Subject: Auto-darkening welding glasses

Hello,

We sell to fitters and repair welders who work where a helmet won't go: under vehicles, inside frames, between pipes. They need welding safety glasses that darken by themselves. The glasses guard the eyes only, and a separate face guard goes over them. We expect to sell 100,000 pairs a year and need a works cost of about 15 euros.

The welder must see the joint at about shade 3 and weld at shade 11, through a clear view of at least 80 x 30 mm. Ultraviolet and infrared must be blocked in both states. The filter should darken within 1 ms and clear within 1 s after the arc stops, in a dim shop and outdoors, even when a hand or pipe hides part of the work. Plan for an hour of arc each working day for two years, with no charging or battery change.

Spatter ruins the front. It must take the clear cover plates that our customers already stock, 108 x 51 mm (4 1/4 x 2 inch) and 1 mm thick, changed without tools. The window must stand 100 N for 10 s, the minimum robustness of EN 166.

They are worn all day, so please stay under 100 g. To fit under the face guard, the front may be at most 175 mm wide and 70 mm high. The sides need cover against sparks and glare, but the glasses mustn't fog.

One size must fit everybody: at least 15 mm of adjustment in the length of the temples, moved by hand with no more than 10 N, and staying where it is set. A 30 N pull along a temple must not take it apart. The glasses should fold for their box and take a thin neck cord.

Regards,
Purchasing, welding protection

**Design reasoning**

**What the brief fixes**

The 108 x 51 mm plate sets the front. The hard limits around it are 100 g, 70 mm of height and an 80 x 30 mm view. The load cases are 100 N rearward on the window and 30 N along a temple. An hour of arc on an assumed 200 days a year for two years is 400 h in the dark state.

**Fitting filter and electronics behind one plate**

1. *One flat filter in a closed cartridge, 108 x 51 x 7 mm.* Two round filters would need two shutters and wouldn't take the stocked plate. Glass fixed straight into the frame would lie open at every plate change. A cartridge can also be tested before it goes in.

2. *Glass of 97 x 37 mm, not the full face.* Filter and shutter weigh 13.5 + 21 = 34.5 g. At 108 x 51 mm they would weigh 53 g and take the 90 g glasses to about 108 g, over the limit.

3. *Electronics in a strip above the glass, inside the cartridge.* The case is 49 mm high inside: 37 for the glass, 1 for its play, 1 for a rib and 10 for the strip, which takes 9.5 mm coin cells. The view is 90 x 34 mm. Cells and board split between the two ends would cut the view to about 75 mm. A strip above the cartridge would raise the 62 mm front to about 73 mm.

4. *The stack fills the depth.* Case wall 1, coated filter 1.5, shutter 2.5, squeezed foam 1 and back wall 1 make 7 mm. The coated glass blocks ultraviolet and infrared without power. The bought shutter has fixed shades 3 and 11, which saves a shade control.

**Power and seeing the arc**

5. *Two cells and a solar strip.* The dark state is estimated at 0.33 mA, so 400 h need 132 mAh, and two years at rest about 42 mAh more. That is six 30 mAh cells, 57 mm of strip beside an 83 mm board, in a case 105.6 mm wide inside. Solar power alone would leave the detector without supply in a corner under about 200 lx (estimated). Two cells (60 mAh) cover rest and weak light, and the arc's own light has to carry most of the dark hours.

6. *Two sensors, 67 mm apart*, look out through 6.6 mm holes, so one hand seldom hides both. The sensors and their circuit aren't in the model yet. A small knob on the eye side sets the light level for shop or daylight.

**Holding the cartridge without tools**

7. *Hooks moulded into the frame.* Loading from the side would run the plate through the hinge corners, and screws would need a tool. Two fixed ledges overlap the cartridge's lower edge by 1.2 mm, and two barbs under the brow overlap the upper edge by 0.7 mm. The cartridge tilts in by 14 degrees, lower edge first. The brow is the barbs' spring: a thumb under its middle should free both with about 12 N.

8. *The 100 N goes through four hooks*, about 25 N each. On a barb 12 mm wide that is 25 / (12 x 0.7) = 3 MPa. This is contact pressure only; the pull also bends the brow upward and could free the barbs. The 1 mm polycarbonate cover plate bows 1 mm and then rests on the filter glass.

9. *The frame is flame-retardant ABS with 1.8 mm walls*, because sparks land on it. Its window lip overlaps the plate by 2.25 mm at the ends and 2.5 mm above and below.

**Temples that fold, slide and shield**

10. *Hinges beside the cartridge, 142 mm apart.* The 175 mm limit allows this, and the pocket stays free. Each temple has two lugs, 30.8 mm apart between centres. One central lug, 2.4 mm thick, would have to resist all the twist of a 35 mm high shield. Each lug sits in a fork of the frame, and a 2 x 8 mm screw draws the fork onto it for friction. Head and thread are both in the frame, so folding doesn't turn the screw.

11. *Shield and sleeve are one nylon piece, alike above and below.* Turned over, the right temple is the left one, so one mould makes both. The cost target decides this. Four slots in each shield let air through. Alone, at 4.6 mm wide, they would also let glare and fine sparks straight through to the eye. So a flat baffle of 0.5 mm polycarbonate is let into the shield's inner side behind them, and reaches 1.2 mm past the first slot and 1.7 mm past the last. Air goes round its two ends. A straight ray past the front end runs on ahead of the eye, and one past the rear end behind it.

12. *A sliding arm with clicks.* A clamping screw on each side would hold any length, but adds two pieces to a pair and slows every change. The arm, 2.6 x 7 mm polycarbonate, has five positions 4.5 mm apart, an 18 mm stroke. A stud on a 15 mm tongue sits in a scalloped slot. Between scallops the tongue is bent 0.9 mm in all, a strain of 1.5 x 1.7 x 0.9 / 15² = 1.0%. The stud's flank leans 32 degrees from its axis. On the way out of a scallop the bent tongue presses the stud with 1.4 N. At a friction of 0.35 each newton of this press takes 2.7 N of pull, and each newton of pull adds 0.17 N to the press: 1.4 x 2.7 / (1 - 0.17 x 2.7) = 7 N. At 30 degrees the same sum gives 1.5 x 3.2 / (1 - 0.18 x 3.2) = 11 N, over the 10 N allowed.

13. *An upright heel on the stud is the outer stop.* At 30 N it bears 30 / (1.3 x 0.9) = 26 MPa, averaged over its rounded face. The force acts about 1.6 mm from the tongue's middle, so it bends the tongue as well: 30 x 1.6 / (3.2 x 1.35² / 6) = 49 MPa. With 7 MPa of direct compression that makes 56 MPa, not far from polycarbonate's yield.

14. *Soft parts touch the skin.* The TPU nose rest is stretched over two barbed pegs. The TPE ear tips are moulded over the arms and have a 1.6 mm cord hole.

**How each piece is made at 100,000 pairs a year**

- Front frame: injection moulded, pulled front to back, with 1 degree of draft. Pins form the hinge holes. Slides form the hook faces and draw down through slots in the bottom wall. The cartridge stands on rims round these slots, which keep light out.
- Temples: one mould opening sideways, with a core for the sleeve and a pin for each lug.
- Arms: moulded sideways, with tongue, slits and stud all along the pull.
- Ear tips: moulded over the arm's tang and keyed through a hole.
- Nose rest: a simple two-plate mould, with the sockets along the pull.
- Case front and back: ABS, two-plate moulds, with walls of 1 to 1.2 mm.
- Cover plate, baffles and foam gasket: cut on steel-rule dies, which are cheap for flat shapes.
- Circuit board: two-layer FR4, with a cut-out over the solar strip's solder joints.
- Bought: filter, shutter, solar strip, cells, potentiometer with knob, hinge screws.

**From cartridge to finished glasses**

1. Bond the shutter to the filter. Solder the cells to the board, which already carries the potentiometer.
2. Tape the solar strip into the case front, bond in the glass, glue in the board and solder the four leads.
3. Stick on the gasket, test the switching and glue on the case back.
4. Push the nose rest onto its pegs.
5. Swing in the cover plate, then the cartridge.
6. Glue a baffle into each shield. Push the temple lugs into their forks and drive one screw from above and one from below on each side.
7. Push in the arms with their tips until they click.

**Against the brief**

- Mass: met, about 90 g.
- Front: met, about 157 mm wide with the temples fully open, and 62 mm high.
- View: met, 90 x 34 mm of clear filter. On the eye side the nose rest arches about 14 mm up into its lower middle, over the nose.
- Shades 3 and 11: the shutter alone is rated for them; with filter and cover plate the shade has to be measured.
- Ultraviolet and infrared: not shown until the filter's transmission is checked against the limits for shade 11.
- Darkening in 1 ms, clearing in 1 s: to be tested; estimates are 0.5 ms and 0.4 s. Clearing needs the knob set above the daylight.
- Dim shop and outdoors, partly hidden arc: to be tested. The sensors can't tell a perfectly smooth arc from equal daylight. With the knob too far back, the filter clears during such a weld. The instructions in the box have the welder set the knob at each joint, turned back only until the filter clears, so that the arc's light comes on top of the daylight. A knob left back from a sunny job stays a risk in the shade. The sensing must change so that a smooth arc keeps the filter dark at any setting.
- Two years without charging: to be tested. Rest at an estimated 2.4 µA for 17,500 h takes 42 of the 60 mAh if the box is dark, so the solar strip must carry most of the 400 h. Its current in arc light has to be worked out first.
- Stocked cover plates, changed without tools: the size is met; the 12 N release is to be tested.
- 100 N on the window: to be tested. The case front's sharp inside corners are its weak spot and must be rounded. Bending of the glass and the brow, and impact, have yet to be worked out.
- Side cover without fogging: partly met. The baffles block every straight path from the vents to the eye, but some reflected light can still get round them, so the shields need a matt inner face. They add a piece a side and leave the air about a third of the slots' area. Fogging is to be tested.
- Length adjustment: met, 18 mm where at least 15 mm is needed. Staying where it is set is to be tested, since a push of about 2 N moves the arm inward; if it slips, the stud's front flank must be steeper.
- Hand force: to be tested. Pushing in should take about 2 N and pulling out 4 to 7 N, at a friction of 0.25 to 0.35. At 0.4 the pull would reach the 10 N limit; the stud's rear flank must then lean further.
- 30 N pull: to be tested, both for the tongue that carries the stop and for the grip of the soft tip on its tang. The tongue must be wider at the stud, and the tip's TPE must bond to polycarbonate.
- Folding: met only with the arms pushed in. At the longer settings a tip meets the opposite shield early. The second temple's baffle comes to lie on the first one's tip, which would otherwise sink into the hollow shield, so the folded glasses are about 57 mm deep instead of 45 mm. Whether the buyer accepts both limits is still to be asked.
- Neck cord: met, for cord under 1.6 mm.
- Cost: not costed; prices for moulds, bought parts and assembly are still needed. The shared temple mould, die-cut flat parts, fixed shades and hooks without extra pieces serve it.

One more weak spot is the arm beside its tongue. Pulled out, each newton sideways at the tip puts about 51 N·mm on two rails of 1.3 x 2.6 mm, roughly 20 MPa. About 3 N would reach yield, so the rails must be made wider before release.

design.py (build123d, millimetres) builds the pieces and their assembly, and ends with product, the parts list, where each made piece names the folder of its shop programs. Its other words: bodies: what moves as one, the first standing still; joins: how the copies of a body hold; joints: a tree, each at 0 in the pose drawn; after: joints that move first; holds_by: the pair that keeps a setting, or hand, or load; stops: copies that meet at the end of a range; followers: pushed along until they touch; cables: drawn only; order: each copy with the way it comes from, and how far; show: about six seconds of the product at work; stands: false if it is held, hung or bolted down; limbs: a latch, tab or flap that bends as part of its piece; yearly: how many are made in a year; spec: the ratings, loads, sizes and flows of such a product.

FILE: design.py
"""Auto-darkening welding glasses with telescoping temples. Right and left are as seen from the front."""
from functools import cache
from math import cos, radians, sin, tan

from build123d import *


DRAFT = 1
SLOPE = tan(radians(DRAFT))

# Filter cartridge; heights count from its middle, depths from its front
CASE_W, CASE_H, CASE_R = 108, 51, 1.5  # standard 2 x 4 1/4 inch filter and cover plate
CASE_T, CASE_WALL, COVER_T = 7, 1, 1
VIEW_W, VIEW_H, VIEW_Z = 90, 34, -5.5
GLASS_W, GLASS_H, GLASS_ROOM = 97, 37, 0.5
FILTER_T, SHUTTER_T = 1.5, 2.5
GASKET_W, GASKET_T, GASKET_R = 3, 1.5, 0.5  # foam, drawn free; the case back squeezes it by a third
RIB_T, END_T, RIB_H, LIP_H = 1, 1.2, 2.8, 0.7
CASE_PLAY = 0.2  # round the lip and gasket, and round the cells
STRIP_Z = 19.5  # line of solar strip, sensors, board and cells
SOLAR_L, SOLAR_W, SOLAR_T = 55, 8, 1.1
APERTURE_L, APERTURE_W = 53, 6.5
SENSOR_X, SENSOR_HOLE = 33.5, 6.6  # each sensor looks out over 60 degrees to every side
BOARD_L, BOARD_W, BOARD_T, BOARD_Y = 83, 9.5, 0.8, 2.5
POST_X, POST_D, SPIGOT_D, BOARD_HOLE = 28.9, 2.2, 1.2, 1.6
CELL_D, CELL_T, CELL_X = 9.5, 2.7, 47.3  # CR927
TAB_W, TAB_T, TAB_Z, TAB_PAD_X = 1.6, 0.15, 1.8, 39.7
SOLAR_LEAD_X, SOLAR_PAD_X, SHUTTER_PAD_X, LEAD_PITCH = -26, -22.1, 36, 3
RELIEF_X, RELIEF_L, RELIEF_W, RELIEF_R = -25.5, 3.6, 5.5, 1  # cut-out in the board over the solar strip's solder joints
POT_X, POT_W, POT_H, POT_TURN = -37.5, 6, 2.5, 240  # sensitivity control, over a wall that bears the finger's push
KNOB_D, KNOB_H, KNOB_SLOT, KNOB_HOLE = 5, 3.5, 0.8, 5.8
LID_Y = CASE_T - CASE_WALL
GLASS_Y = CASE_WALL + FILTER_T + SHUTTER_T
POT_Y = BOARD_Y + BOARD_T
CELL_RIB_X, CELL_RIB_L = CELL_X + 1.5, 6

# Front frame; heights count from the middle of the cartridge, depths from the front face
WALL, POCKET_PLAY = 1.8, 0.25
FRONT_Z = CASE_H / 2 + POCKET_PLAY + WALL
FRONT_X, SIDE_X, SIDE_Z, WING_ANGLE = 60, 75.5, 18, 31
BROW_R, SIDE_R, EDGE_R = 7, 2.5, 0.8
BROW_X, BROW_Y, CORNER_X, CORNER_Y = 62, 13, 69.6, 17.8
WINDOW_W, WINDOW_H, WINDOW_R = 103.5, 46, 2.5
SKIRT_X, SKIRT_Y, SKIRT_DROP, SKIRT_BLUNT = 56, 21.5, 7, 0.7
NOTCH_X, NOTCH_Y, NOTCH_FLARE = 17, 11, 6
FENCE_T, FENCE_H = 0.9, 3
HOOK_X, HOOK_W, HOOK_PLAY = 33, 12, 0.1  # a barb under the brow and a ledge on the bottom wall, on each side
BARB_BITE, BARB_LAND, LEDGE_BITE, LEDGE_T = 0.7, 0.5, 1.2, 2
SWING = 14  # the cartridge swings in by this angle
RIM_W = 3  # the cartridge stands on this rim, and shuts against light the slot that the hooks' steel draws through
PEG_X, PEG_W, PEG_T, PEG_L, PEG_BARB = 13.3, 3.8, 1.7, 6, 0.15
PEG_Z = -(FRONT_Z + NOTCH_Y * SLOPE - WALL / 2)
FENCE_X = CASE_W / 2 + POCKET_PLAY
CASE_Y = WALL + COVER_T
HOOK_Y = CASE_Y + CASE_T + HOOK_PLAY
MID_Z = FRONT_Z + SKIRT_Y * SLOPE + SKIRT_DROP - SKIRT_BLUNT  # above the floor

# Nose rest; depths count from the skirt's notch, heights from the pegs
FOOT_R, NOSE_END_R = 2.8, 4
NOSE_RISE, NOSE_R, NOSE_T = 18, 7, 2.6
PEG_GRIP = 0.4  # the sockets stretch by this
NOSE_FRONT = [(0, -4), (0, 4), (10, 22)]
NOSE_REAR = [(13.5, 22), (13, 10), (16.5, 2), (16.5, -4)]

# Hinge
HINGE_X, HINGE_Y, ACCESS_D = 71, 13.5, 3.5
TOE_IN, FOLD, SECOND_FOLD = 8, 76.5, 60  # the temples as drawn; from there to folded; the second one lies on the first
LUG_R, LUG_T, LUG_Z = 2.5, 2.4, 14.2
CHEEK_T, BOSS_H = 1.6, 4  # the fork round each lug: under the screw's head, and round its thread
KNUCKLE_R, KNUCKLE_BACK = 2.8, 3.7  # inward and rearward of the axis
SCREW_D, SCREW_L, SCREW_PITCH, HEAD_D, HEAD_H = 2, 8, 0.63, 3, 0.6  # JCIS 10-70 no. 0 pan head, type 1
PILOT_D, CLEAR_D = 1.6, 2.1
SEAT_Z = LUG_Z + LUG_T + CHEEK_T
SCREW_PLACES = [Pos(x, HINGE_Y) * Rot(0, turn, 0) for turn in (0, 180) for x in (HINGE_X, -HINGE_X)]

# Temple, about its hinge axis: x outward, y rearward
SHOULDER_Y = CORNER_Y - HINGE_Y
SLEEVE_Y, SLEEVE_END, SLEEVE_X, SLEEVE_H = 64, 92.5, 0.4, 9.6
OUTER_X, FLANGE_X, NECK_X, GUSSET_W, GUSSET_L = 5.5, 0.9, 2.3, 0.6, 3
ROOT_T = 2.6  # front wall of the shield, which carries the lugs
# y, half height, crown of the outer face; wall at the crown and thickness of the flanges
SHIELD = [(SHOULDER_Y, 17.5, 1, 1.8, 3.3), (19, 14.5, 2, 1.8, 2.9), (34, 11, 1.9, 1.9, 2.5), (49, 7.9, 1, 2.6, 2.4),
          (SLEEVE_Y, 6, 0.5, 2.3, 2.5), (78, 5.25, 0.3, 2.3, 2.2), (SLEEVE_END, 5, 0.2, 2.3, 2)]
VENT_Y, VENT_PITCH, VENT_W = 13.5, 8.5, 4.6
VENT_HEIGHTS = (21, 18, 15, 12)
BAFFLE = [(10, 14.2), (43, 7.6)]  # y, half height; it covers the vents, and air goes round its two ends
BAFFLE_X, BAFFLE_T, BAFFLE_PLAY = 1.8, 0.5, 0.15
STUD_Y, CLICKS, CLICK_PITCH, SCALLOP_D, WAIST = 86.5, 5, 4.5, 2.6, 1.7
MOUTH = 0.3  # lead-in for the stud
STOP_T, STOP_L = 1.5, 4  # rib at the end of the arm's groove
STROKE = (CLICKS - 1) * CLICK_PITCH

# Sliding arm, pulled out, in the temple's coordinates
ARM_X, ARM_T, ARM_H, ARM_R, ARM_PLAY = 3, 2.6, 7, 0.7, 0.15
ARM_Y, BEND_Y, BEND_R, BEND_ANGLE = 65.5, 111.5, 60, 12
TONGUE_L, TONGUE_W, TONGUE_T, TONGUE_TIP, TONGUE_SLIT = 15, 3.2, 1.7, 1.3, 0.6  # it thins from root to tip
STUD_D, STUD_H, STUD_TAPER = 3.2, 1.4, 32  # wider than a scallop: the tongue stays bent by 0.2, the stud 0.9 deep in the slot
HEEL_W, HEEL_H = 1.3, 1.5
BORE_X = ARM_X - ARM_PLAY  # the tongue pushes the arm against the outer wall
TANG_T, TANG_H, TANG_PART, KEY_D = 2, 4.6, 0.6, 2

# Ear tip
TIP_R, TIP_ANGLE, TIP_STRAIGHT = 42, 34, 13
TIP_DROP = 10
TIP_T, TIP_H, TIP_FLARE, TIP_EDGE, CORD_D, CORD_AT = 4.1, 8.6, 1.2, 1.4, 1.6, 0.87
TIP_END_R, TIP_END_LEAN = 7, -12
TIP_TURN = 20  # its own y axis against the arm's
TIP_PLACE = Location((ARM_X - BEND_R * (1 - cos(radians(BEND_ANGLE))), BEND_Y + BEND_R * sin(radians(BEND_ANGLE)), 0), TIP_TURN)

REAR = (0, 1, 0)
BASE = (Align.CENTER, Align.CENTER, Align.MIN)


def depth(y):
    """The upright sketch plane at y."""
    return Plane.XZ.offset(-y)


def both_sides(points):
    return [*points, *((-x, y) for x, y in reversed(points))]


def border(faces):
    """The edges round a patch of faces."""
    edges = [edge for face in faces for edge in face.edges()]
    return [edge for edge in edges if edges.count(edge) == 1]


def prism(points, z0=-60, z1=60):
    """A plan outline, standing from z0 to z1."""
    with BuildPart() as block:
        with BuildSketch(Plane.XY.offset(z0)):
            Polygon(*points, align=None)
        extrude(amount=z1 - z0, dir=(0, 0, 1))
    return block.part


def frame_outline(y, inset, drop=0):
    with BuildSketch(depth(y)) as outline:
        Polygon(*both_sides([(FRONT_X, -FRONT_Z - drop), (SIDE_X, -SIDE_Z), (SIDE_X, SIDE_Z), (FRONT_X, FRONT_Z)]), align=None)
        fillet([v for v in outline.vertices() if abs(v.X) < BROW_X], BROW_R)
        fillet([v for v in outline.vertices() if abs(v.X) > BROW_X + BROW_R], SIDE_R)
        offset(amount=y * SLOPE - inset)
    return outline.sketch


def frame_body(inset=0, front=0):
    """The solid front with its swept wings and flared skirt; with an inset, the room inside it."""
    with BuildPart() as body:
        extrude(frame_outline(NOTCH_Y, inset), NOTCH_Y + 1, taper=DRAFT)
        loft([frame_outline(NOTCH_Y, inset), frame_outline(SKIRT_Y, inset, SKIRT_DROP)], ruled=True)
        wing = radians(WING_ANGLE)
        knee = FRONT_X + (front - inset / cos(wing)) / tan(wing)
        with BuildSketch() as plan:
            Polygon(*both_sides([(knee, front), (knee + 40 / tan(wing), front + 40)]), align=None)
            fillet(plan.vertices().group_by(Axis.Y)[0], 3)
        extrude(amount=60, both=True, mode=Mode.INTERSECT)
    return body.part


def before_rim():
    """All that lies in front of the frame's rear edge: the brow above, the notched skirt below."""
    corner = [(120, -30), (120, CORNER_Y), (CORNER_X, CORNER_Y)]
    brow = prism(both_sides([*corner, (BROW_X, BROW_Y)]), 0, 80)
    skirt = prism(both_sides([*corner, (SKIRT_X, SKIRT_Y), (NOTCH_X + NOTCH_FLARE, SKIRT_Y), (NOTCH_X, NOTCH_Y)]), -80, 0)
    return brow + skirt


def hooks():
    """The right barb and ledge. The brow is the barb's spring: 12 N from a thumb at its middle lift both barbs clear."""
    edge = CASE_H / 2
    with BuildPart() as pair:
        with BuildSketch(Plane.YZ.offset(HOOK_X)):
            Polygon((HOOK_Y, FRONT_Z), (HOOK_Y, edge - BARB_BITE), (HOOK_Y + BARB_LAND, edge - BARB_BITE),
                    (BROW_Y, FRONT_Z - WALL + BROW_Y * SLOPE), (BROW_Y, FRONT_Z), align=None)
            Polygon((HOOK_Y, -FRONT_Z - WALL), (HOOK_Y + 2 * LEDGE_T, -FRONT_Z - WALL), (HOOK_Y + LEDGE_T, LEDGE_BITE - edge),
                    (HOOK_Y, LEDGE_BITE - edge), align=None)
        extrude(amount=HOOK_W / 2, both=True)
        with BuildSketch(Plane.YZ.offset(HOOK_X)):  # rim of the slot
            Polygon((WALL, -FRONT_Z), (NOTCH_Y, -FRONT_Z), (NOTCH_Y, -edge - (NOTCH_Y - WALL) * SLOPE / 2), (WALL, -edge), align=None)
        extrude(amount=HOOK_W / 2 + RIM_W, both=True)
    return pair.part


def hook_slot(top=0):
    """The way, down through the bottom wall, of the steel that forms the faces of the right barb and ledge."""
    x0, x1 = HOOK_X - HOOK_W / 2, HOOK_X + HOOK_W / 2
    return prism([(x0, WALL), (x1, WALL), (x1, HOOK_Y), (x0, HOOK_Y)], z1=top)


def hinge_fork():
    """The upper right fork, run out to the walls: cheek, slot for the temple's lug, and screw boss."""
    with BuildPart() as fork:
        with BuildSketch(depth(HINGE_Y + KNUCKLE_BACK)):
            with Locations((HINGE_X - KNUCKLE_R, LUG_Z - BOSS_H)):
                Rectangle(4 * KNUCKLE_R, 4 * BOSS_H, align=Align.MIN)
        extrude(amount=HINGE_Y + KNUCKLE_BACK, taper=-DRAFT)
        fillet(fork.edges().group_by(Axis.Y)[-1].sort_by(Axis.X)[0], KNUCKLE_R)
        with BuildSketch(depth(HINGE_Y + KNUCKLE_BACK)):  # as wide as the lug at the screw, tighter ahead of it
            with Locations((HINGE_X, LUG_Z + LUG_T / 2)):
                Rectangle(40, LUG_T + KNUCKLE_BACK * SLOPE)
        extrude(amount=HINGE_Y + KNUCKLE_BACK, taper=DRAFT / 2, mode=Mode.SUBTRACT)
    return fork.part


def hinge_hole():
    """Recess for the screw's head, clearance hole in the cheek and pilot hole in the boss."""
    with BuildPart() as hole:
        for d, z in ((ACCESS_D, SEAT_Z), (CLEAR_D, LUG_Z + LUG_T / 2), (PILOT_D, LUG_Z - BOSS_H - 0.2)):
            with Locations((0, 0, z)):
                Cylinder(d / 2, 60 - z, align=BASE)
    return hole.part


def make_front_frame():
    with BuildPart() as fittings:  # inside the shell
        with BuildSketch(depth(WALL / 2)):  # end fence of the pocket
            with Locations((FENCE_X, 0)):
                Rectangle(FENCE_T, 2 * FRONT_Z, align=(Align.MIN, Align.CENTER))
        extrude(amount=WALL / 2 + FENCE_H, dir=REAR)
        add([hooks(), hinge_fork(), hinge_fork().mirror(Plane.XY)])
        mirror(about=Plane.YZ)
        add(frame_body(WALL / 2, WALL / 2), mode=Mode.INTERSECT)
    with BuildPart() as frame:
        add(frame_body())
        fillet(border(f for f in frame.faces() if f.normal_at().Y < -0.8 and f.center().Y < NOTCH_Y), EDGE_R)
        add(frame_body(WALL, WALL), mode=Mode.SUBTRACT)
        add(before_rim(), mode=Mode.INTERSECT)
        split(bisect_by=Plane.XY.offset(-MID_Z))  # blunts the skirt's edge at the cheeks
        add(fittings.part)
        with BuildSketch(depth(WALL)):
            RectangleRounded(WINDOW_W, WINDOW_H, WINDOW_R)
        extrude(amount=WALL, taper=-10, mode=Mode.SUBTRACT)
        # barbed pegs for the nose rest
        with BuildSketch(depth(NOTCH_Y)):
            with Locations((PEG_X, PEG_Z), (-PEG_X, PEG_Z)):
                RectangleRounded(PEG_W, PEG_T, 0.4)
        extrude(amount=-PEG_L, taper=DRAFT)
        barb = both_sides([(PEG_W / 2 - 0.3, -3), (PEG_W / 2 + PEG_BARB, -2.5), (PEG_W / 2 - 0.3, -0.5)])
        with Locations((PEG_X, NOTCH_Y + PEG_L, PEG_Z), (-PEG_X, NOTCH_Y + PEG_L, PEG_Z)):
            add(prism(barb, -0.5, 0.5))
        add([place * hinge_hole() for place in SCREW_PLACES], mode=Mode.SUBTRACT)
        add([hook_slot(), hook_slot().mirror(Plane.YZ)], mode=Mode.SUBTRACT)
    return frame.part


def make_nose_rest():
    with BuildPart() as rest:
        for y in (0, NOSE_REAR[-1][0] + 1):
            thin = y * SLOPE
            with BuildSketch(depth(y)) as band:
                with BuildLine():
                    FilletPolyline((-PEG_X, 0), (0, NOSE_RISE + NOSE_R), (PEG_X, 0), radius=NOSE_R)
                    offset(amount=NOSE_T / 2 - thin)
                make_face()
                with Locations((PEG_X, 0), (-PEG_X, 0)):
                    Circle(FOOT_R - thin)
                fillet([v for v in band.vertices() if 0.5 < v.Y < FOOT_R + 0.1], 4 + thin)
        loft(ruled=True)
        with BuildSketch(Plane.YZ) as side:
            Polygon(*reversed(NOSE_FRONT + NOSE_REAR), align=None)
            fillet([v for v in side.vertices() if 0 < v.Y < NOSE_RISE], 8)
        extrude(amount=20, both=True, mode=Mode.INTERSECT)
        fillet(border(f for f in rest.faces() if f.normal_at().Y > 0.3), 0.7)
        with BuildSketch():  # the feet end round
            RectangleRounded(2 * (PEG_X + FOOT_R) + 0.2, 2 * NOSE_REAR[-1][0] + 0.4, NOSE_END_R)
        extrude(amount=40, both=True, mode=Mode.INTERSECT)
        with BuildSketch(depth(0)):  # sockets
            with Locations((PEG_X, 0), (-PEG_X, 0)):
                RectangleRounded(PEG_W - PEG_GRIP, PEG_T - PEG_GRIP, 0.4)
        extrude(amount=-PEG_L - 0.5, taper=DRAFT, mode=Mode.SUBTRACT)
    return rest.part


def shield_body(part=0):
    """The crowned side shield, running on as the sleeve's outer wall; part: how much of the wall is taken off, 1 for the channel."""
    with BuildPart() as body:
        for y, half, crown, wall, flange in SHIELD:
            edge, half = OUTER_X - part * wall, half - part * flange
            with BuildSketch(depth(y)) as section:
                with BuildLine():
                    Polyline((edge, half - 0.1), (-1, half + 0.1), (-1, -half - 0.1), (edge, -half + 0.1))
                    ThreePointArc((edge, -half + 0.1), (edge + crown, 0), (edge, half - 0.1))
                make_face()
                fillet(section.vertices().group_by(Axis.X)[-1], 1.2 - 0.8 * part)
        loft()
    return body.part


def channel(part=1):
    """The hollow inner side of the shield, from its front wall to the sleeve."""
    return shield_body(part) & prism(both_sides([(20, SHOULDER_Y + part * ROOT_T), (20, SLEEVE_Y)]))


def outside_flange():
    """All that lies outward of the flanges' inner edge and of the middle of the lugs."""
    return prism([(0, -40), (40, -40), (40, 140), (NECK_X, 140), (NECK_X, SLEEVE_Y), (FLANGE_X, SHOULDER_Y), (0, SHOULDER_Y - 1)])


def sleeve_bore():
    """The arm's track: flared at the mouth, parallel through the sleeve, and on as a groove up to the stop rib."""
    with BuildPart() as bore:
        for y, flare in ((ARM_Y - STROKE, 0), (SLEEVE_END - 3 * MOUTH, 0), (SLEEVE_END, MOUTH), (SLEEVE_END + 40, MOUTH)):
            with BuildSketch(depth(y)):
                with Locations((BORE_X - flare / 2, 0)):
                    RectangleRounded(ARM_T + 2 * ARM_PLAY + flare, ARM_H + 2 * ARM_PLAY, 0.5)
        loft(ruled=True)
    return bore.part


def baffle_body(play=0, x0=BAFFLE_X):
    """The flat plate behind the vents; with play, its seat in the flanges."""
    (y0, half0), (y1, half1) = BAFFLE
    with BuildPart() as body:
        with BuildSketch(Plane.YZ.offset(x0)):
            Polygon((y0 - play, -half0 - play), (y1 + play, -half1 - play), (y1 + play, half1 + play), (y0 - play, half0 + play), align=None)
        extrude(amount=BAFFLE_X + BAFFLE_T - x0, dir=(1, 0, 0))
    return body.part


def make_baffle():
    return baffle_body()


def make_temple():
    """Alike above and below, so the left one is the right one turned over."""
    with BuildPart() as temple:
        add(shield_body())
        add(outside_flange(), mode=Mode.INTERSECT)
        add(channel(), mode=Mode.SUBTRACT)
        add(baffle_body(BAFFLE_PLAY, 0), mode=Mode.SUBTRACT)
        with BuildSketch(Plane.YZ):
            for i, height in enumerate(VENT_HEIGHTS):
                with Locations((VENT_Y + i * VENT_PITCH, 0)):
                    Ellipse(VENT_W / 2, height / 2)
        extrude(amount=10, mode=Mode.SUBTRACT)
        # sleeve with the scalloped slot
        with BuildSketch(depth(SLEEVE_Y)) as sleeve:
            with Locations((SLEEVE_X, 0)):
                Rectangle(ARM_X + 1 - SLEEVE_X, SLEEVE_H, align=(Align.MIN, Align.CENTER))
            fillet(sleeve.vertices().group_by(Axis.X)[0], 0.8)
        extrude(amount=SLEEVE_END - SLEEVE_Y, dir=REAR)
        gusset = [(NECK_X - GUSSET_W, SLEEVE_Y), (NECK_X + GUSSET_W, SLEEVE_Y - 2 * GUSSET_L), (NECK_X + GUSSET_W, SLEEVE_Y)]
        add(prism(gusset, -SLEEVE_H / 2, SLEEVE_H / 2))  # eases the step from flanges to sleeve
        stop_y = ARM_Y - STROKE
        stop = [(NECK_X, stop_y), (NECK_X, stop_y - STOP_T), (OUTER_X, stop_y - STOP_L), (OUTER_X, stop_y)]
        add(prism(stop, -STOP_T / 2, STOP_T / 2))  # the arm's inner stop, sunk below the flanges
        add(sleeve_bore(), mode=Mode.SUBTRACT)
        with BuildSketch(Plane.YZ):
            with Locations((STUD_Y - STROKE / 2, 0)):
                Rectangle(STROKE, WAIST)
                with GridLocations(CLICK_PITCH, 0, CLICKS, 1):
                    Circle(SCALLOP_D / 2)
        extrude(amount=ARM_X, mode=Mode.SUBTRACT)
        # hinge lugs
        for z in (LUG_Z, -LUG_Z - LUG_T):
            with BuildSketch(Plane.XY.offset(z)) as lug:
                Circle(LUG_R)
                Polygon((-LUG_R, 0), (LUG_R, 0), (LUG_R, SHOULDER_Y + ROOT_T), (FLANGE_X, SHOULDER_Y + ROOT_T), (-LUG_R, SHOULDER_Y), align=None)
                fillet(lug.vertices().group_by(Axis.X)[0].sort_by(Axis.Y)[-1], LUG_R)
                Circle(CLEAR_D / 2, mode=Mode.SUBTRACT)
            extrude(amount=LUG_T)
    return temple.part


@cache
def arm_line():
    """Centre line of the bar, and of the ear tip after it, seen from above."""
    with BuildLine() as bar:
        Line((ARM_X, ARM_Y), (ARM_X, BEND_Y))
        bend = JernArc((ARM_X, BEND_Y), (0, 1), BEND_R, BEND_ANGLE)
    with BuildLine() as tip:
        curve = JernArc(bend @ 1, bend % 1, TIP_R, TIP_ANGLE)
        PolarLine(curve @ 1, TIP_STRAIGHT, 90 + BEND_ANGLE + TIP_ANGLE)
    return bar.wire(), tip.wire()

def on_tip(line, t):
    """The point at the share t of the ear tip's length, drooping behind the ear."""
    return line @ t - Vector(0, 0, TIP_DROP * t * t)


def tip_loft(line, part, thick, high, flare, radius):
    with BuildPart() as body:
        for t in (part * i / 6 for i in range(7)):
            point = on_tip(line, t)
            with BuildSketch(depth(point.Y)):
                with Locations((point.X, point.Z)):
                    RectangleRounded(thick / (line % t).Y, high + flare * t, radius)
        loft()
    return body.part

@cache
def make_right_arm():
    bar, tip = arm_line()
    face_x = ARM_X - ARM_T / 2
    with BuildPart() as arm:
        with BuildSketch(depth(ARM_Y)):
            with Locations((ARM_X, 0)):
                RectangleRounded(ARM_T, ARM_H, ARM_R)
        sweep(path=Wire([*bar.edges(), tip.trim(0, 0.04).edge()]))
        chamfer(arm.edges().group_by(Axis.Y)[0], 0.3)
        # tang, with the hole that keys the ear tip
        add(tip_loft(tip, TANG_PART, TANG_T, TANG_H, 0, 0.5))
        key = on_tip(tip, TANG_PART / 2)
        with Locations(key):
            Cylinder(KEY_D / 2, 10, rotation=(0, 90, 0), mode=Mode.SUBTRACT)
        # spring tongue, thinner than the bar so that it can sink
        with BuildSketch(Plane.YZ) as window:
            with Locations((STUD_Y - TONGUE_L, 0)):
                Rectangle(TONGUE_L + TONGUE_W / 2 + TONGUE_SLIT, TONGUE_W + 2 * TONGUE_SLIT, align=(Align.MIN, Align.CENTER))
            fillet(window.vertices().group_by(Axis.X)[-1], TONGUE_W / 2)
        extrude(amount=10, mode=Mode.SUBTRACT)
        with BuildSketch(Plane.YZ.offset(face_x)):
            with Locations((STUD_Y - TONGUE_L / 2, 0)):
                Rectangle(TONGUE_L, TONGUE_W)
            with Locations((STUD_Y, 0)):
                Circle(TONGUE_W / 2)
        extrude(amount=TONGUE_T)
        back_x, end_y = face_x + TONGUE_T, STUD_Y + TONGUE_W / 2
        wedge = [(back_x, STUD_Y - TONGUE_L), (back_x, end_y), (face_x + TONGUE_TIP, end_y)]
        add(prism(wedge, -TONGUE_W / 2, TONGUE_W / 2), mode=Mode.SUBTRACT)
        # tapered stud that clicks into the scallops; its upright, rounded heel is the outer stop
        with Locations(Plane((face_x, STUD_Y, 0), x_dir=REAR, z_dir=(-1, 0, 0))):
            Cone(STUD_D / 2, STUD_D / 2 - STUD_H * tan(radians(STUD_TAPER)), STUD_H, align=BASE)
        heel_y = STUD_Y + SCALLOP_D / 2
        heel = prism([(face_x, STUD_Y), (face_x, heel_y), (face_x - HEEL_H, heel_y), (face_x - HEEL_H, STUD_Y + 0.5),
                      (face_x - STUD_H, STUD_Y)], -HEEL_W / 2, HEEL_W / 2)
        add(heel.fillet(0.6, heel.edges().group_by(Axis.Y)[-1].filter_by(Axis.X)))
    return arm.part


def make_left_arm():
    return make_right_arm().mirror(Plane.YZ)


def tip_body():
    line = TIP_PLACE.inverse() * arm_line()[1]
    with BuildPart() as body:
        add(tip_loft(line, 1, TIP_T, TIP_H, TIP_FLARE, TIP_EDGE))
        end = on_tip(line, 1)
        with BuildSketch(Plane.YZ):  # round end, square to the droop
            with Locations(Location((end.Y - 0.4, end.Z), TIP_END_LEAN)):
                Rectangle(TIP_END_R * 1.2, 4 * TIP_END_R)
                with Locations((-TIP_END_R, 0)):
                    Circle(TIP_END_R, mode=Mode.SUBTRACT)
        extrude(amount=40, both=True, mode=Mode.SUBTRACT)
        fillet(body.faces().sort_by(Axis.Y)[-1].edges(), 0.6)
        with Locations(on_tip(line, CORD_AT)):
            Cylinder(CORD_D / 2, 10, rotation=(0, 90, 0), mode=Mode.SUBTRACT)
    return body.part


@cache
def make_right_ear_tip():
    with BuildPart() as tip:
        add(tip_body())
        add(TIP_PLACE.inverse() * make_right_arm(), mode=Mode.SUBTRACT)
    return tip.part


def make_left_ear_tip():
    return make_right_ear_tip().mirror(Plane.YZ)


def make_hinge_screw():
    with BuildPart() as screw:
        Cylinder(HEAD_D / 2, HEAD_H, align=BASE)
        fillet(screw.edges().group_by(Axis.Z)[-1], 0.3)
        with BuildSketch(Plane.XY.offset(HEAD_H)):
            Rectangle(1.8, 0.45)
            Rectangle(0.45, 1.8)
        extrude(amount=-0.7, mode=Mode.SUBTRACT)
        with Locations((0, 0, -SCREW_L)):
            Cylinder(SCREW_D / 2, SCREW_L, align=BASE)
        chamfer(screw.edges().group_by(Axis.Z)[0], 0.3)
    return screw.part


def plate(length, width, thick, radius=0.5):
    with BuildPart() as sheet:
        with BuildSketch():
            RectangleRounded(length, width, radius)
        extrude(amount=thick)
    return sheet.part


def make_cover_plate():
    return plate(CASE_W, CASE_H, COVER_T, CASE_R)


def make_uv_ir_filter():
    return plate(GLASS_W, GLASS_H, FILTER_T)


def make_shutter():  # liquid crystal cell between crossed polarisers
    return plate(GLASS_W, GLASS_H, SHUTTER_T)


def make_solar_strip():
    return plate(SOLAR_L, SOLAR_W, SOLAR_T, 0.2)


def gasket_corners():
    """Outer and inner outline; the lower bar is as wide as the case allows."""
    x, z, foot = VIEW_W / 2, VIEW_H / 2, CASE_WALL + CASE_PLAY - CASE_H / 2 - VIEW_Z
    return both_sides([(x + GASKET_W, foot), (x + GASKET_W, z + GASKET_W)]), both_sides([(x, -z), (x, z)])


def make_foam_gasket():
    """Presses the glass forward, and seals the window on the eye side all round."""
    outer, inner = gasket_corners()
    with BuildPart() as gasket:
        with BuildSketch() as outline:
            Polygon(*outer, align=None)
            Polygon(*inner, align=None, mode=Mode.SUBTRACT)
            fillet(outline.vertices(), GASKET_R)
        extrude(amount=GASKET_T, dir=(0, 0, 1))
    return gasket.part


def make_circuit_board():
    with BuildPart() as board:
        Box(BOARD_L, BOARD_W, BOARD_T, align=BASE)
        with Locations((POST_X, 0), (-POST_X, 0)):
            Hole(BOARD_HOLE / 2)
        with BuildSketch(), Locations((RELIEF_X, 0)):
            RectangleRounded(RELIEF_L, RELIEF_W, RELIEF_R)
        extrude(amount=BOARD_T, mode=Mode.SUBTRACT)
    return board.part


def make_potentiometer():
    return plate(POT_W, POT_W, POT_H)


def make_sensitivity_knob():  # the potentiometer's rotor, slotted for a thumbnail
    with BuildPart() as knob:
        Cylinder(KNOB_D / 2, KNOB_H, align=BASE)
        with BuildSketch(Plane.XY.offset(KNOB_H)):
            Rectangle(KNOB_D, KNOB_SLOT)
        extrude(amount=-KNOB_SLOT, mode=Mode.SUBTRACT)
    return knob.part


def make_coin_cell():
    """Plus is the can, with the flat tab; the minus tab is cranked down to the same level. Both lie on the board from below."""
    reach, crank, top = TAB_PAD_X - 1 - CELL_X, -CELL_D / 2 - 0.4, CELL_T + TAB_T
    with BuildPart() as cell:
        Cylinder(CELL_D / 2, CELL_T, align=BASE)
        fillet(cell.edges().filter_by(GeomType.CIRCLE), 0.3)
        with Locations((reach / 2, TAB_Z, -TAB_T)):
            Box(-reach, TAB_W, TAB_T, align=BASE)
        with BuildSketch(Plane.XZ.offset(TAB_Z)):
            Polygon((reach, -TAB_T), (crank, -TAB_T), (crank, CELL_T), (0, CELL_T), (0, top), (crank - TAB_T, top),
                    (crank - TAB_T, 0), (reach, 0), align=None)
        extrude(amount=TAB_W / 2, both=True)
    return cell.part


def case_body(part=0, front=0):
    """The solid case; part: how much of the rim is taken off, 1 for the room inside."""
    with BuildPart() as body:
        with BuildSketch(depth(LID_Y)):
            RectangleRounded(CASE_W - 2 * part * END_T, CASE_H - 2 * part * CASE_WALL, CASE_R - part * CASE_WALL)
        extrude(amount=LID_Y - front, taper=DRAFT)
    return body.part


def make_case_front():
    fence_x, divider_z = GLASS_W / 2 + GLASS_ROOM + END_T / 2, VIEW_Z + GLASS_H / 2 + GLASS_ROOM + RIB_T / 2
    with BuildPart() as case:
        add(case_body())
        add(case_body(1, CASE_WALL), mode=Mode.SUBTRACT)
        # ribs round the glass
        with BuildSketch(depth(CASE_WALL)):
            with Locations((0, divider_z)):
                Rectangle(CASE_W - CASE_WALL, RIB_T)
            with Locations((fence_x, VIEW_Z), (-fence_x, VIEW_Z)):
                Rectangle(END_T, GLASS_H - 4)
        extrude(amount=RIB_H, dir=REAR)
        # ribs that take the cells' weight off their tabs in a knock
        with BuildSketch(depth(CASE_WALL)):
            with Locations((CELL_RIB_X, STRIP_Z), (-CELL_RIB_X, STRIP_Z)):
                Rectangle(END_T, CELL_RIB_L)
        extrude(amount=BOARD_Y - CASE_PLAY - CASE_WALL, dir=REAR)
        # walls round each sensor, which the board lies on and shuts; the inner ones carry its spigots
        with BuildSketch(depth(CASE_WALL)):
            with Locations((SENSOR_X, STRIP_Z), (-SENSOR_X, STRIP_Z)), GridLocations(SENSOR_HOLE + END_T + CASE_PLAY, 0, 2, 1):
                Rectangle(END_T, BOARD_W + RIB_T)
            with Locations((POST_X, STRIP_Z), (-POST_X, STRIP_Z)):
                Circle(POST_D / 2)
        extrude(amount=BOARD_Y - CASE_WALL, dir=REAR)
        with BuildSketch(depth(BOARD_Y)):
            with Locations((POST_X, STRIP_Z), (-POST_X, STRIP_Z)):
                Circle(SPIGOT_D / 2)
        extrude(amount=BOARD_T, dir=REAR)
        with BuildSketch(depth(0)):
            with Locations((0, VIEW_Z)):
                RectangleRounded(VIEW_W, VIEW_H, CASE_R)
            with Locations((0, STRIP_Z)):
                RectangleRounded(APERTURE_L, APERTURE_W, 0.5)
            with Locations((SENSOR_X, STRIP_Z), (-SENSOR_X, STRIP_Z)):
                Circle(SENSOR_HOLE / 2)
        extrude(amount=CASE_WALL, dir=REAR, mode=Mode.SUBTRACT)
    return case.part


def make_case_back():
    inner_w, inner_h = CASE_W - 2 * (END_T + CASE_PLAY), CASE_H - 2 * (CASE_WALL + CASE_PLAY)
    with BuildPart() as lid:
        with BuildSketch(depth(0)):
            RectangleRounded(CASE_W, CASE_H, CASE_R)
            with Locations((0, VIEW_Z)):
                RectangleRounded(VIEW_W, VIEW_H, CASE_R, mode=Mode.SUBTRACT)
            with Locations((POT_X, STRIP_Z)):
                Circle(KNOB_HOLE / 2, mode=Mode.SUBTRACT)
        extrude(amount=CASE_WALL, dir=REAR)
        # lip at each end, which locates it inside the rim
        with BuildSketch(depth(0)):
            RectangleRounded(inner_w, inner_h, 0.5)
            Rectangle(inner_w - 2 * RIB_T, inner_h - 2 * RIB_T, mode=Mode.SUBTRACT)
            Rectangle(GLASS_W, CASE_H, mode=Mode.SUBTRACT)
        extrude(amount=LIP_H)
        # a rib behind each cell, and posts that hold the board down
        with BuildSketch(depth(0)):
            with Locations((CELL_RIB_X, STRIP_Z), (-CELL_RIB_X, STRIP_Z)):
                Rectangle(END_T, CELL_RIB_L - 1)
        extrude(amount=LID_Y - BOARD_Y - CELL_T - CASE_PLAY)
        with BuildSketch(depth(0)):
            with Locations((POST_X, STRIP_Z), (-POST_X, STRIP_Z)):
                Circle(POST_D / 2)
        extrude(amount=LID_Y - BOARD_Y - BOARD_T, taper=DRAFT)
    return lid.part


def in_case(x, y, z):
    """A place in the cartridge, in the product's coordinates."""
    return [x, CASE_Y + y, MID_Z + z]


def laid(x, y, z, facing=-1, turn=0):
    """A flat piece with its underside at depth y of the cartridge, facing forward (-1) or rearward (1)."""
    return Pos(*in_case(x, y, z)) * Rot(-90 * facing, 0, turn)


def hinge(side):
    return Location((side * HINGE_X, HINGE_Y, MID_Z), side * TOE_IN)


def tip_place(side):
    return hinge(side) * Location((side * TIP_PLACE.position.X, TIP_PLACE.position.Y, 0), side * TIP_TURN)


if __name__ == "__main__":
    temple, baffle, screw, cell = make_temple(), make_baffle(), make_hinge_screw(), make_coin_cell()
    assembly = Compound(children=[
        Pos(0, 0, MID_Z) * make_front_frame(),  # Front frame-1
        Pos(0, NOTCH_Y, MID_Z + PEG_Z) * make_nose_rest(),  # Nose rest-1
        laid(0, 0, 0) * make_cover_plate(),  # Cover plate-1
        Pos(*in_case(0, 0, 0)) * make_case_front(),  # Case front-1
        Pos(*in_case(0, LID_Y, 0)) * make_case_back(),  # Case back-1
        laid(0, CASE_WALL + FILTER_T, VIEW_Z) * make_uv_ir_filter(),  # UV IR filter-1
        laid(0, GLASS_Y, VIEW_Z) * make_shutter(),  # Liquid crystal shutter-1
        laid(0, GLASS_Y + GASKET_T, VIEW_Z) * make_foam_gasket(),  # Foam gasket-1
        laid(0, CASE_WALL + SOLAR_T, STRIP_Z) * make_solar_strip(),  # Solar strip-1
        laid(0, BOARD_Y, STRIP_Z, 1) * make_circuit_board(),  # Circuit board-1
        laid(POT_X, POT_Y, STRIP_Z, 1) * make_potentiometer(),  # Potentiometer-1
        laid(POT_X, POT_Y + POT_H, STRIP_Z, 1) * make_sensitivity_knob(),  # Sensitivity knob-1
        *[laid(x, BOARD_Y, STRIP_Z, 1, turn) * cell for x, turn in ((CELL_X, 0), (-CELL_X, 180))],  # Coin cell
        hinge(1) * temple,  # Right temple-1
        hinge(-1) * Rot(0, 180, 0) * temple,  # Left temple-1
        hinge(1) * baffle,  # Right baffle-1
        hinge(-1) * Rot(0, 180, 0) * baffle,  # Left baffle-1
        hinge(1) * make_right_arm(),  # Right arm-1
        hinge(-1) * make_left_arm(),  # Left arm-1
        tip_place(1) * make_right_ear_tip(),  # Right ear tip-1
        tip_place(-1) * make_left_ear_tip(),  # Left ear tip-1
        *[Pos(0, 0, MID_Z) * place * Pos(0, 0, SEAT_Z) * screw for place in SCREW_PLACES],  # Hinge screw
    ])

SIDES = [("Right", "right", 1, ("Hinge screw-1", "Hinge screw-3")), ("Left", "left", -1, ("Hinge screw-2", "Hinge screw-4"))]


def along(side):
    """Rearward along a temple."""
    return [-side * sin(radians(TOE_IN)), cos(radians(TOE_IN)), 0]


def inward(side):
    """Toward the head, square to a temple."""
    return [-side * cos(radians(TOE_IN)), -sin(radians(TOE_IN)), 0]


def on_temple(side, x, y):
    """A place on a temple's middle plane, in the product's coordinates."""
    return list((hinge(side) * Pos(side * x, y)).position)


def box(side, x0, x1, y0, y1, half):
    return [[min(side * x0, side * x1), y0, -half], [max(side * x0, side * x1), y1, half]]


def swung_in(copy, y):
    """Its lower edge goes down in front of nose rest and ledges; then its top swings forward under the barbs."""
    pivot_z = MID_Z - CASE_H / 2 + LEDGE_BITE - HOOK_PLAY / tan(radians(SWING))
    return {"put": [copy], "turn": {"at": [0, y, pivot_z], "axis": [-1, 0, 0], "angle": SWING},
            "from": [0, sin(radians(SWING)), cos(radians(SWING))], "travel": 60}


def lead(colour, start, heading, pad, arrival):
    """A fine wire in the cartridge, which ends on a pad of the board."""
    return {"d": 0.5, "finish": f"{colour} plastic", "through": [["frame", in_case(*start), heading], ["frame", in_case(*pad), arrival]]}


product = {
    "name": "Auto-darkening welding glasses",
    "yearly": 100000,
    "pieces": {
        "Front frame": {"folder": "front_frame", "material": "ABS V0", "finish": "black plastic"},
        "Nose rest": {"folder": "nose_rest", "material": "TPU", "finish": "black plastic"},
        "Cover plate": {"folder": "cover_plate", "material": "PC", "finish": "clear"},
        "Case front": {"folder": "case_front", "material": "ABS", "finish": "black plastic"},
        "Case back": {"folder": "case_back", "material": "ABS", "finish": "black plastic"},
        "Foam gasket": {"folder": "foam_gasket", "material": "foam", "finish": "black rubber"},
        "Circuit board": {"folder": "circuit_board", "material": "FR4", "finish": "green plastic"},  # solder mask
        **{f"{Side} temple": {"folder": "temple", "material": "PA6", "finish": "black plastic"} for Side, *_ in SIDES},
        **{f"{Side} baffle": {"folder": "baffle", "material": "PC", "finish": "black plastic"} for Side, *_ in SIDES},
        **{f"{Side} arm": {"folder": f"{name}_arm", "material": "PC", "finish": "#f0731e plastic"} for Side, name, *_ in SIDES},
        **{f"{Side} ear tip": {"folder": f"{name}_ear_tip", "material": "TPE", "finish": "black rubber"} for Side, name, *_ in SIDES},
        "UV IR filter": {"bought": "coated UV/IR blocking glass 97 x 37 x 1.5", "material": "glass", "finish": "#5f8584 plastic", "grams": 13.5},
        "Liquid crystal shutter": {"bought": "liquid crystal welding shutter 97 x 37 x 2.5, shade 3/11, 5 V, with polarisers, "
                                             "hard-coated splinter film on the eye side and two leads",
                                   "material": "glass", "finish": "#24453a plastic", "grams": 21},
        "Solar strip": {"bought": "amorphous silicon solar cell 55 x 8 x 1.1, 6 cells, 5 V, with two leads", "material": "glass",
                        "finish": "#4a2a2c plastic", "grams": 1.2},
        "Coin cell": {"bought": "lithium coin cell CR927, 3 V, 30 mAh, with welded tabs", "material": "stainless steel 304",
                      "finish": "stainless steel", "grams": 0.6},
        **{name: {"bought": "surface-mount potentiometer 6 x 6 x 2.5, 10k logarithmic, 10,000 cycles, with knob 5 x 3.5",
                  "material": "PA6", "finish": "black plastic", "grams": 0.15} for name in ("Potentiometer", "Sensitivity knob")},
        "Hinge screw": {"bought": "thread-forming micro screw for plastics 2 x 8, JCIS no. 0 pan head 3 x 0.6, cross recess",
                        "material": "cold-heading steel C10C", "finish": "blackened steel", "grams": 0.2,
                        "threads": [{"male": True, "d": SCREW_D, "pitch": -SCREW_PITCH, "from": [0, 0, 0], "to": [0, 0, -SCREW_L]}]},
    },
    "bodies": {
        "frame": ["Front frame-1"],
        "knob": ["Sensitivity knob-1"],
        **{f"{name} temple": [f"{Side} temple-1", f"{Side} baffle-1"] for Side, name, *_ in SIDES},
        **{f"{name} arm": [f"{Side} arm-1", f"{Side} ear tip-1"] for Side, name, *_ in SIDES},
    },
    "joins": [
        ["UV IR filter-1", "Case front-1", "glue"],  # all round the window, which this seals
        ["UV IR filter-1", "Liquid crystal shutter-1", "glue"],
        ["Solar strip-1", "Case front-1", "glue"],  # double-sided tape
        ["Foam gasket-1", "Liquid crystal shutter-1", "glue"],  # its self-adhesive face
        *[[f"Coin cell-{i}", "Circuit board-1", "solder"] for i in (1, 2)],
        ["Potentiometer-1", "Circuit board-1", "solder"],
        ["Circuit board-1", "Case front-1", "glue"],  # on the sensors' walls
        ["Case back-1", "Case front-1", "glue"],  # sealed for life: a spent cartridge is changed whole
        *[[copy, "Front frame-1", "snap"] for copy in ("Case front-1", "Case back-1")],  # under the ledges and the brow's barbs
        ["Nose rest-1", "Front frame-1", "press"],  # stretched over barbed pegs
        *[[f"{Side} baffle-1", f"{Side} temple-1", "glue"] for Side, *_ in SIDES],  # on its seat in the flanges
        *[[f"{Side} ear tip-1", f"{Side} arm-1", "overmould"] for Side, *_ in SIDES],
    ],
    # each screw draws a fork of the frame onto its lug, so nothing turns under its head; the stud's detent holds the length
    # a temple also folds with its arm pulled out, but only until the ear tip meets the other temple
    "joints": [joint for Side, name, side, _ in SIDES for joint in (
        {"name": f"{name} fold", "type": "hinge", "on": "frame", "moves": f"{name} temple", "at": [side * HINGE_X, HINGE_Y, MID_Z],
         "axis": [0, 0, side], "range": [-TOE_IN, FOLD], "after": {f"{name} length": -STROKE}, "holds_by": ["Front frame-1", f"{Side} temple-1"]},
        {"name": f"{name} length", "type": "slide", "on": f"{name} temple", "moves": f"{name} arm",
         "at": on_temple(side, ARM_X, STUD_Y), "axis": along(side), "range": [-STROKE, 0],
         "holds_by": [f"{Side} arm-1", f"{Side} temple-1"]})] + [
        # drawn as shipped, fully clockwise for indoors; it is turned back in daylight, and its wiper's friction holds it
        {"name": "sensitivity", "type": "hinge", "on": "frame", "moves": "knob", "at": in_case(POT_X, POT_Y + POT_H, STRIP_Z),
         "axis": REAR, "range": [0, POT_TURN], "holds_by": ["Potentiometer-1", "Sensitivity knob-1"]}],
    "limbs": [{"name": f"{name} tongue", "of": f"{Side} arm-1", "axis": [0, 0, -side], "range": [0, 4],
               "box": box(side, 0, ARM_X - ARM_T / 2 + TONGUE_T + 0.1, STUD_Y - TONGUE_L, STUD_Y + TONGUE_W / 2 + 0.1, TONGUE_W / 2 + 0.1),
               "at": on_temple(side, ARM_X + (TONGUE_T - ARM_T) / 2, STUD_Y - TONGUE_L)} for Side, name, side, _ in SIDES],
    "followers": [{"joint": f"{name} tongue", "between": [f"{name} tongue", f"{Side} temple-1"], "toward": -1} for Side, name, *_ in SIDES],
    "stops": [stop for Side, name, *_ in SIDES for stop in (
        {"joint": f"{name} fold", "at": -TOE_IN, "between": [f"{Side} temple-1", "Front frame-1"]},
        {"joint": f"{name} fold", "at": FOLD, "between": [f"{Side} ear tip-1", "Front frame-1"]},  # for the temple folded first
        {"joint": f"{name} length", "at": 0, "between": [f"{name} tongue", f"{Side} temple-1"]},
        {"joint": f"{name} length", "at": -STROKE, "between": [f"{Side} arm-1", f"{Side} temple-1"]})],
    "cables": [wire for colour, z in (("red", LEAD_PITCH / 2), ("black", -LEAD_PITCH / 2)) for wire in (
        lead(colour, (SOLAR_LEAD_X, CASE_WALL + SOLAR_T, STRIP_Z + z), REAR, (SOLAR_PAD_X, BOARD_Y + BOARD_T, STRIP_Z + z), [0, -1, 0]),
        lead(colour, (SHUTTER_PAD_X + z, GLASS_Y - 0.7, VIEW_Z + GLASS_H / 2), [0, 0, 1], (SHUTTER_PAD_X, BOARD_Y + BOARD_T, STRIP_Z + z), [0, -1, 0]))],
    "order": [
        # the four leads are soldered from behind once the board lies in the case
        {"group": "cartridge", "steps": [
            {"put": ["Case front-1"]},
            {"put": ["Solar strip-1"], "from": REAR, "travel": 10},
            {"put": ["UV IR filter-1"], "from": REAR, "travel": 10},
            {"put": ["Liquid crystal shutter-1"], "from": REAR, "travel": 10},
            {"group": "electronics", "steps": [
                {"put": ["Circuit board-1"]},
                {"put": ["Potentiometer-1", "Sensitivity knob-1"], "from": REAR, "travel": 10},
                {"put": ["Coin cell-1", "Coin cell-2"], "from": [0, -1, 0], "travel": 10}]},
            {"put": ["@electronics"], "from": REAR, "travel": 10},
            {"put": ["Foam gasket-1"], "from": REAR, "travel": 10},
            {"put": ["Case back-1"], "from": REAR, "travel": 10}]},
        {"put": ["Front frame-1"]},
        {"put": ["Nose rest-1"], "from": REAR, "travel": 20},
        swung_in("Cover plate-1", CASE_Y),
        swung_in("@cartridge", CASE_Y + CASE_T),
        *[step for Side, name, side, (upper, lower) in SIDES for step in (
            {"group": f"{name} shield", "steps": [{"put": [f"{Side} temple-1"]}, {"put": [f"{Side} baffle-1"], "from": inward(side), "travel": 20}]},
            {"put": [f"@{name} shield"], "from": REAR, "travel": 20},
            {"put": [upper], "from": [0, 0, 1], "travel": 20},
            {"put": [lower], "from": [0, 0, -1], "travel": 20},
            {"group": f"{name} earpiece", "steps": [{"put": [f"{Side} arm-1"]}, {"put": [f"{Side} ear tip-1"], "from": along(side), "travel": 40}]},
            {"put": [f"@{name} earpiece"], "from": along(side), "travel": 35})],
    ],

    "show": [
        {"move": {"right length": -STROKE, "left length": -STROKE}, "seconds": 1.2},
        {"move": {"right fold": FOLD}, "seconds": 1},
        {"move": {"left fold": SECOND_FOLD}, "seconds": 1},
        {"move": {"left fold": 0}, "seconds": 1},
        {"move": {"right fold": 0}, "seconds": 1},
        {"move": {"right length": 0, "left length": 0}, "seconds": 1},
    ],
    "stands": False,  # worn on the head
    "spec": {"size": [152, None, 63], "grams": 90, "volts": 3,
             "loads": [{"on": "Cover plate-1", "newtons": 100, "way": REAR, "at": [0, WALL, MID_Z]},  # least robustness to EN 166, for 10 s
                       *({"on": f"{Side} arm-1", "newtons": 30, "way": along(side), "at": on_temple(side, ARM_X, BEND_Y)}  # pulled against the outer stop
                         for Side, _, side, _ in SIDES)]},
}
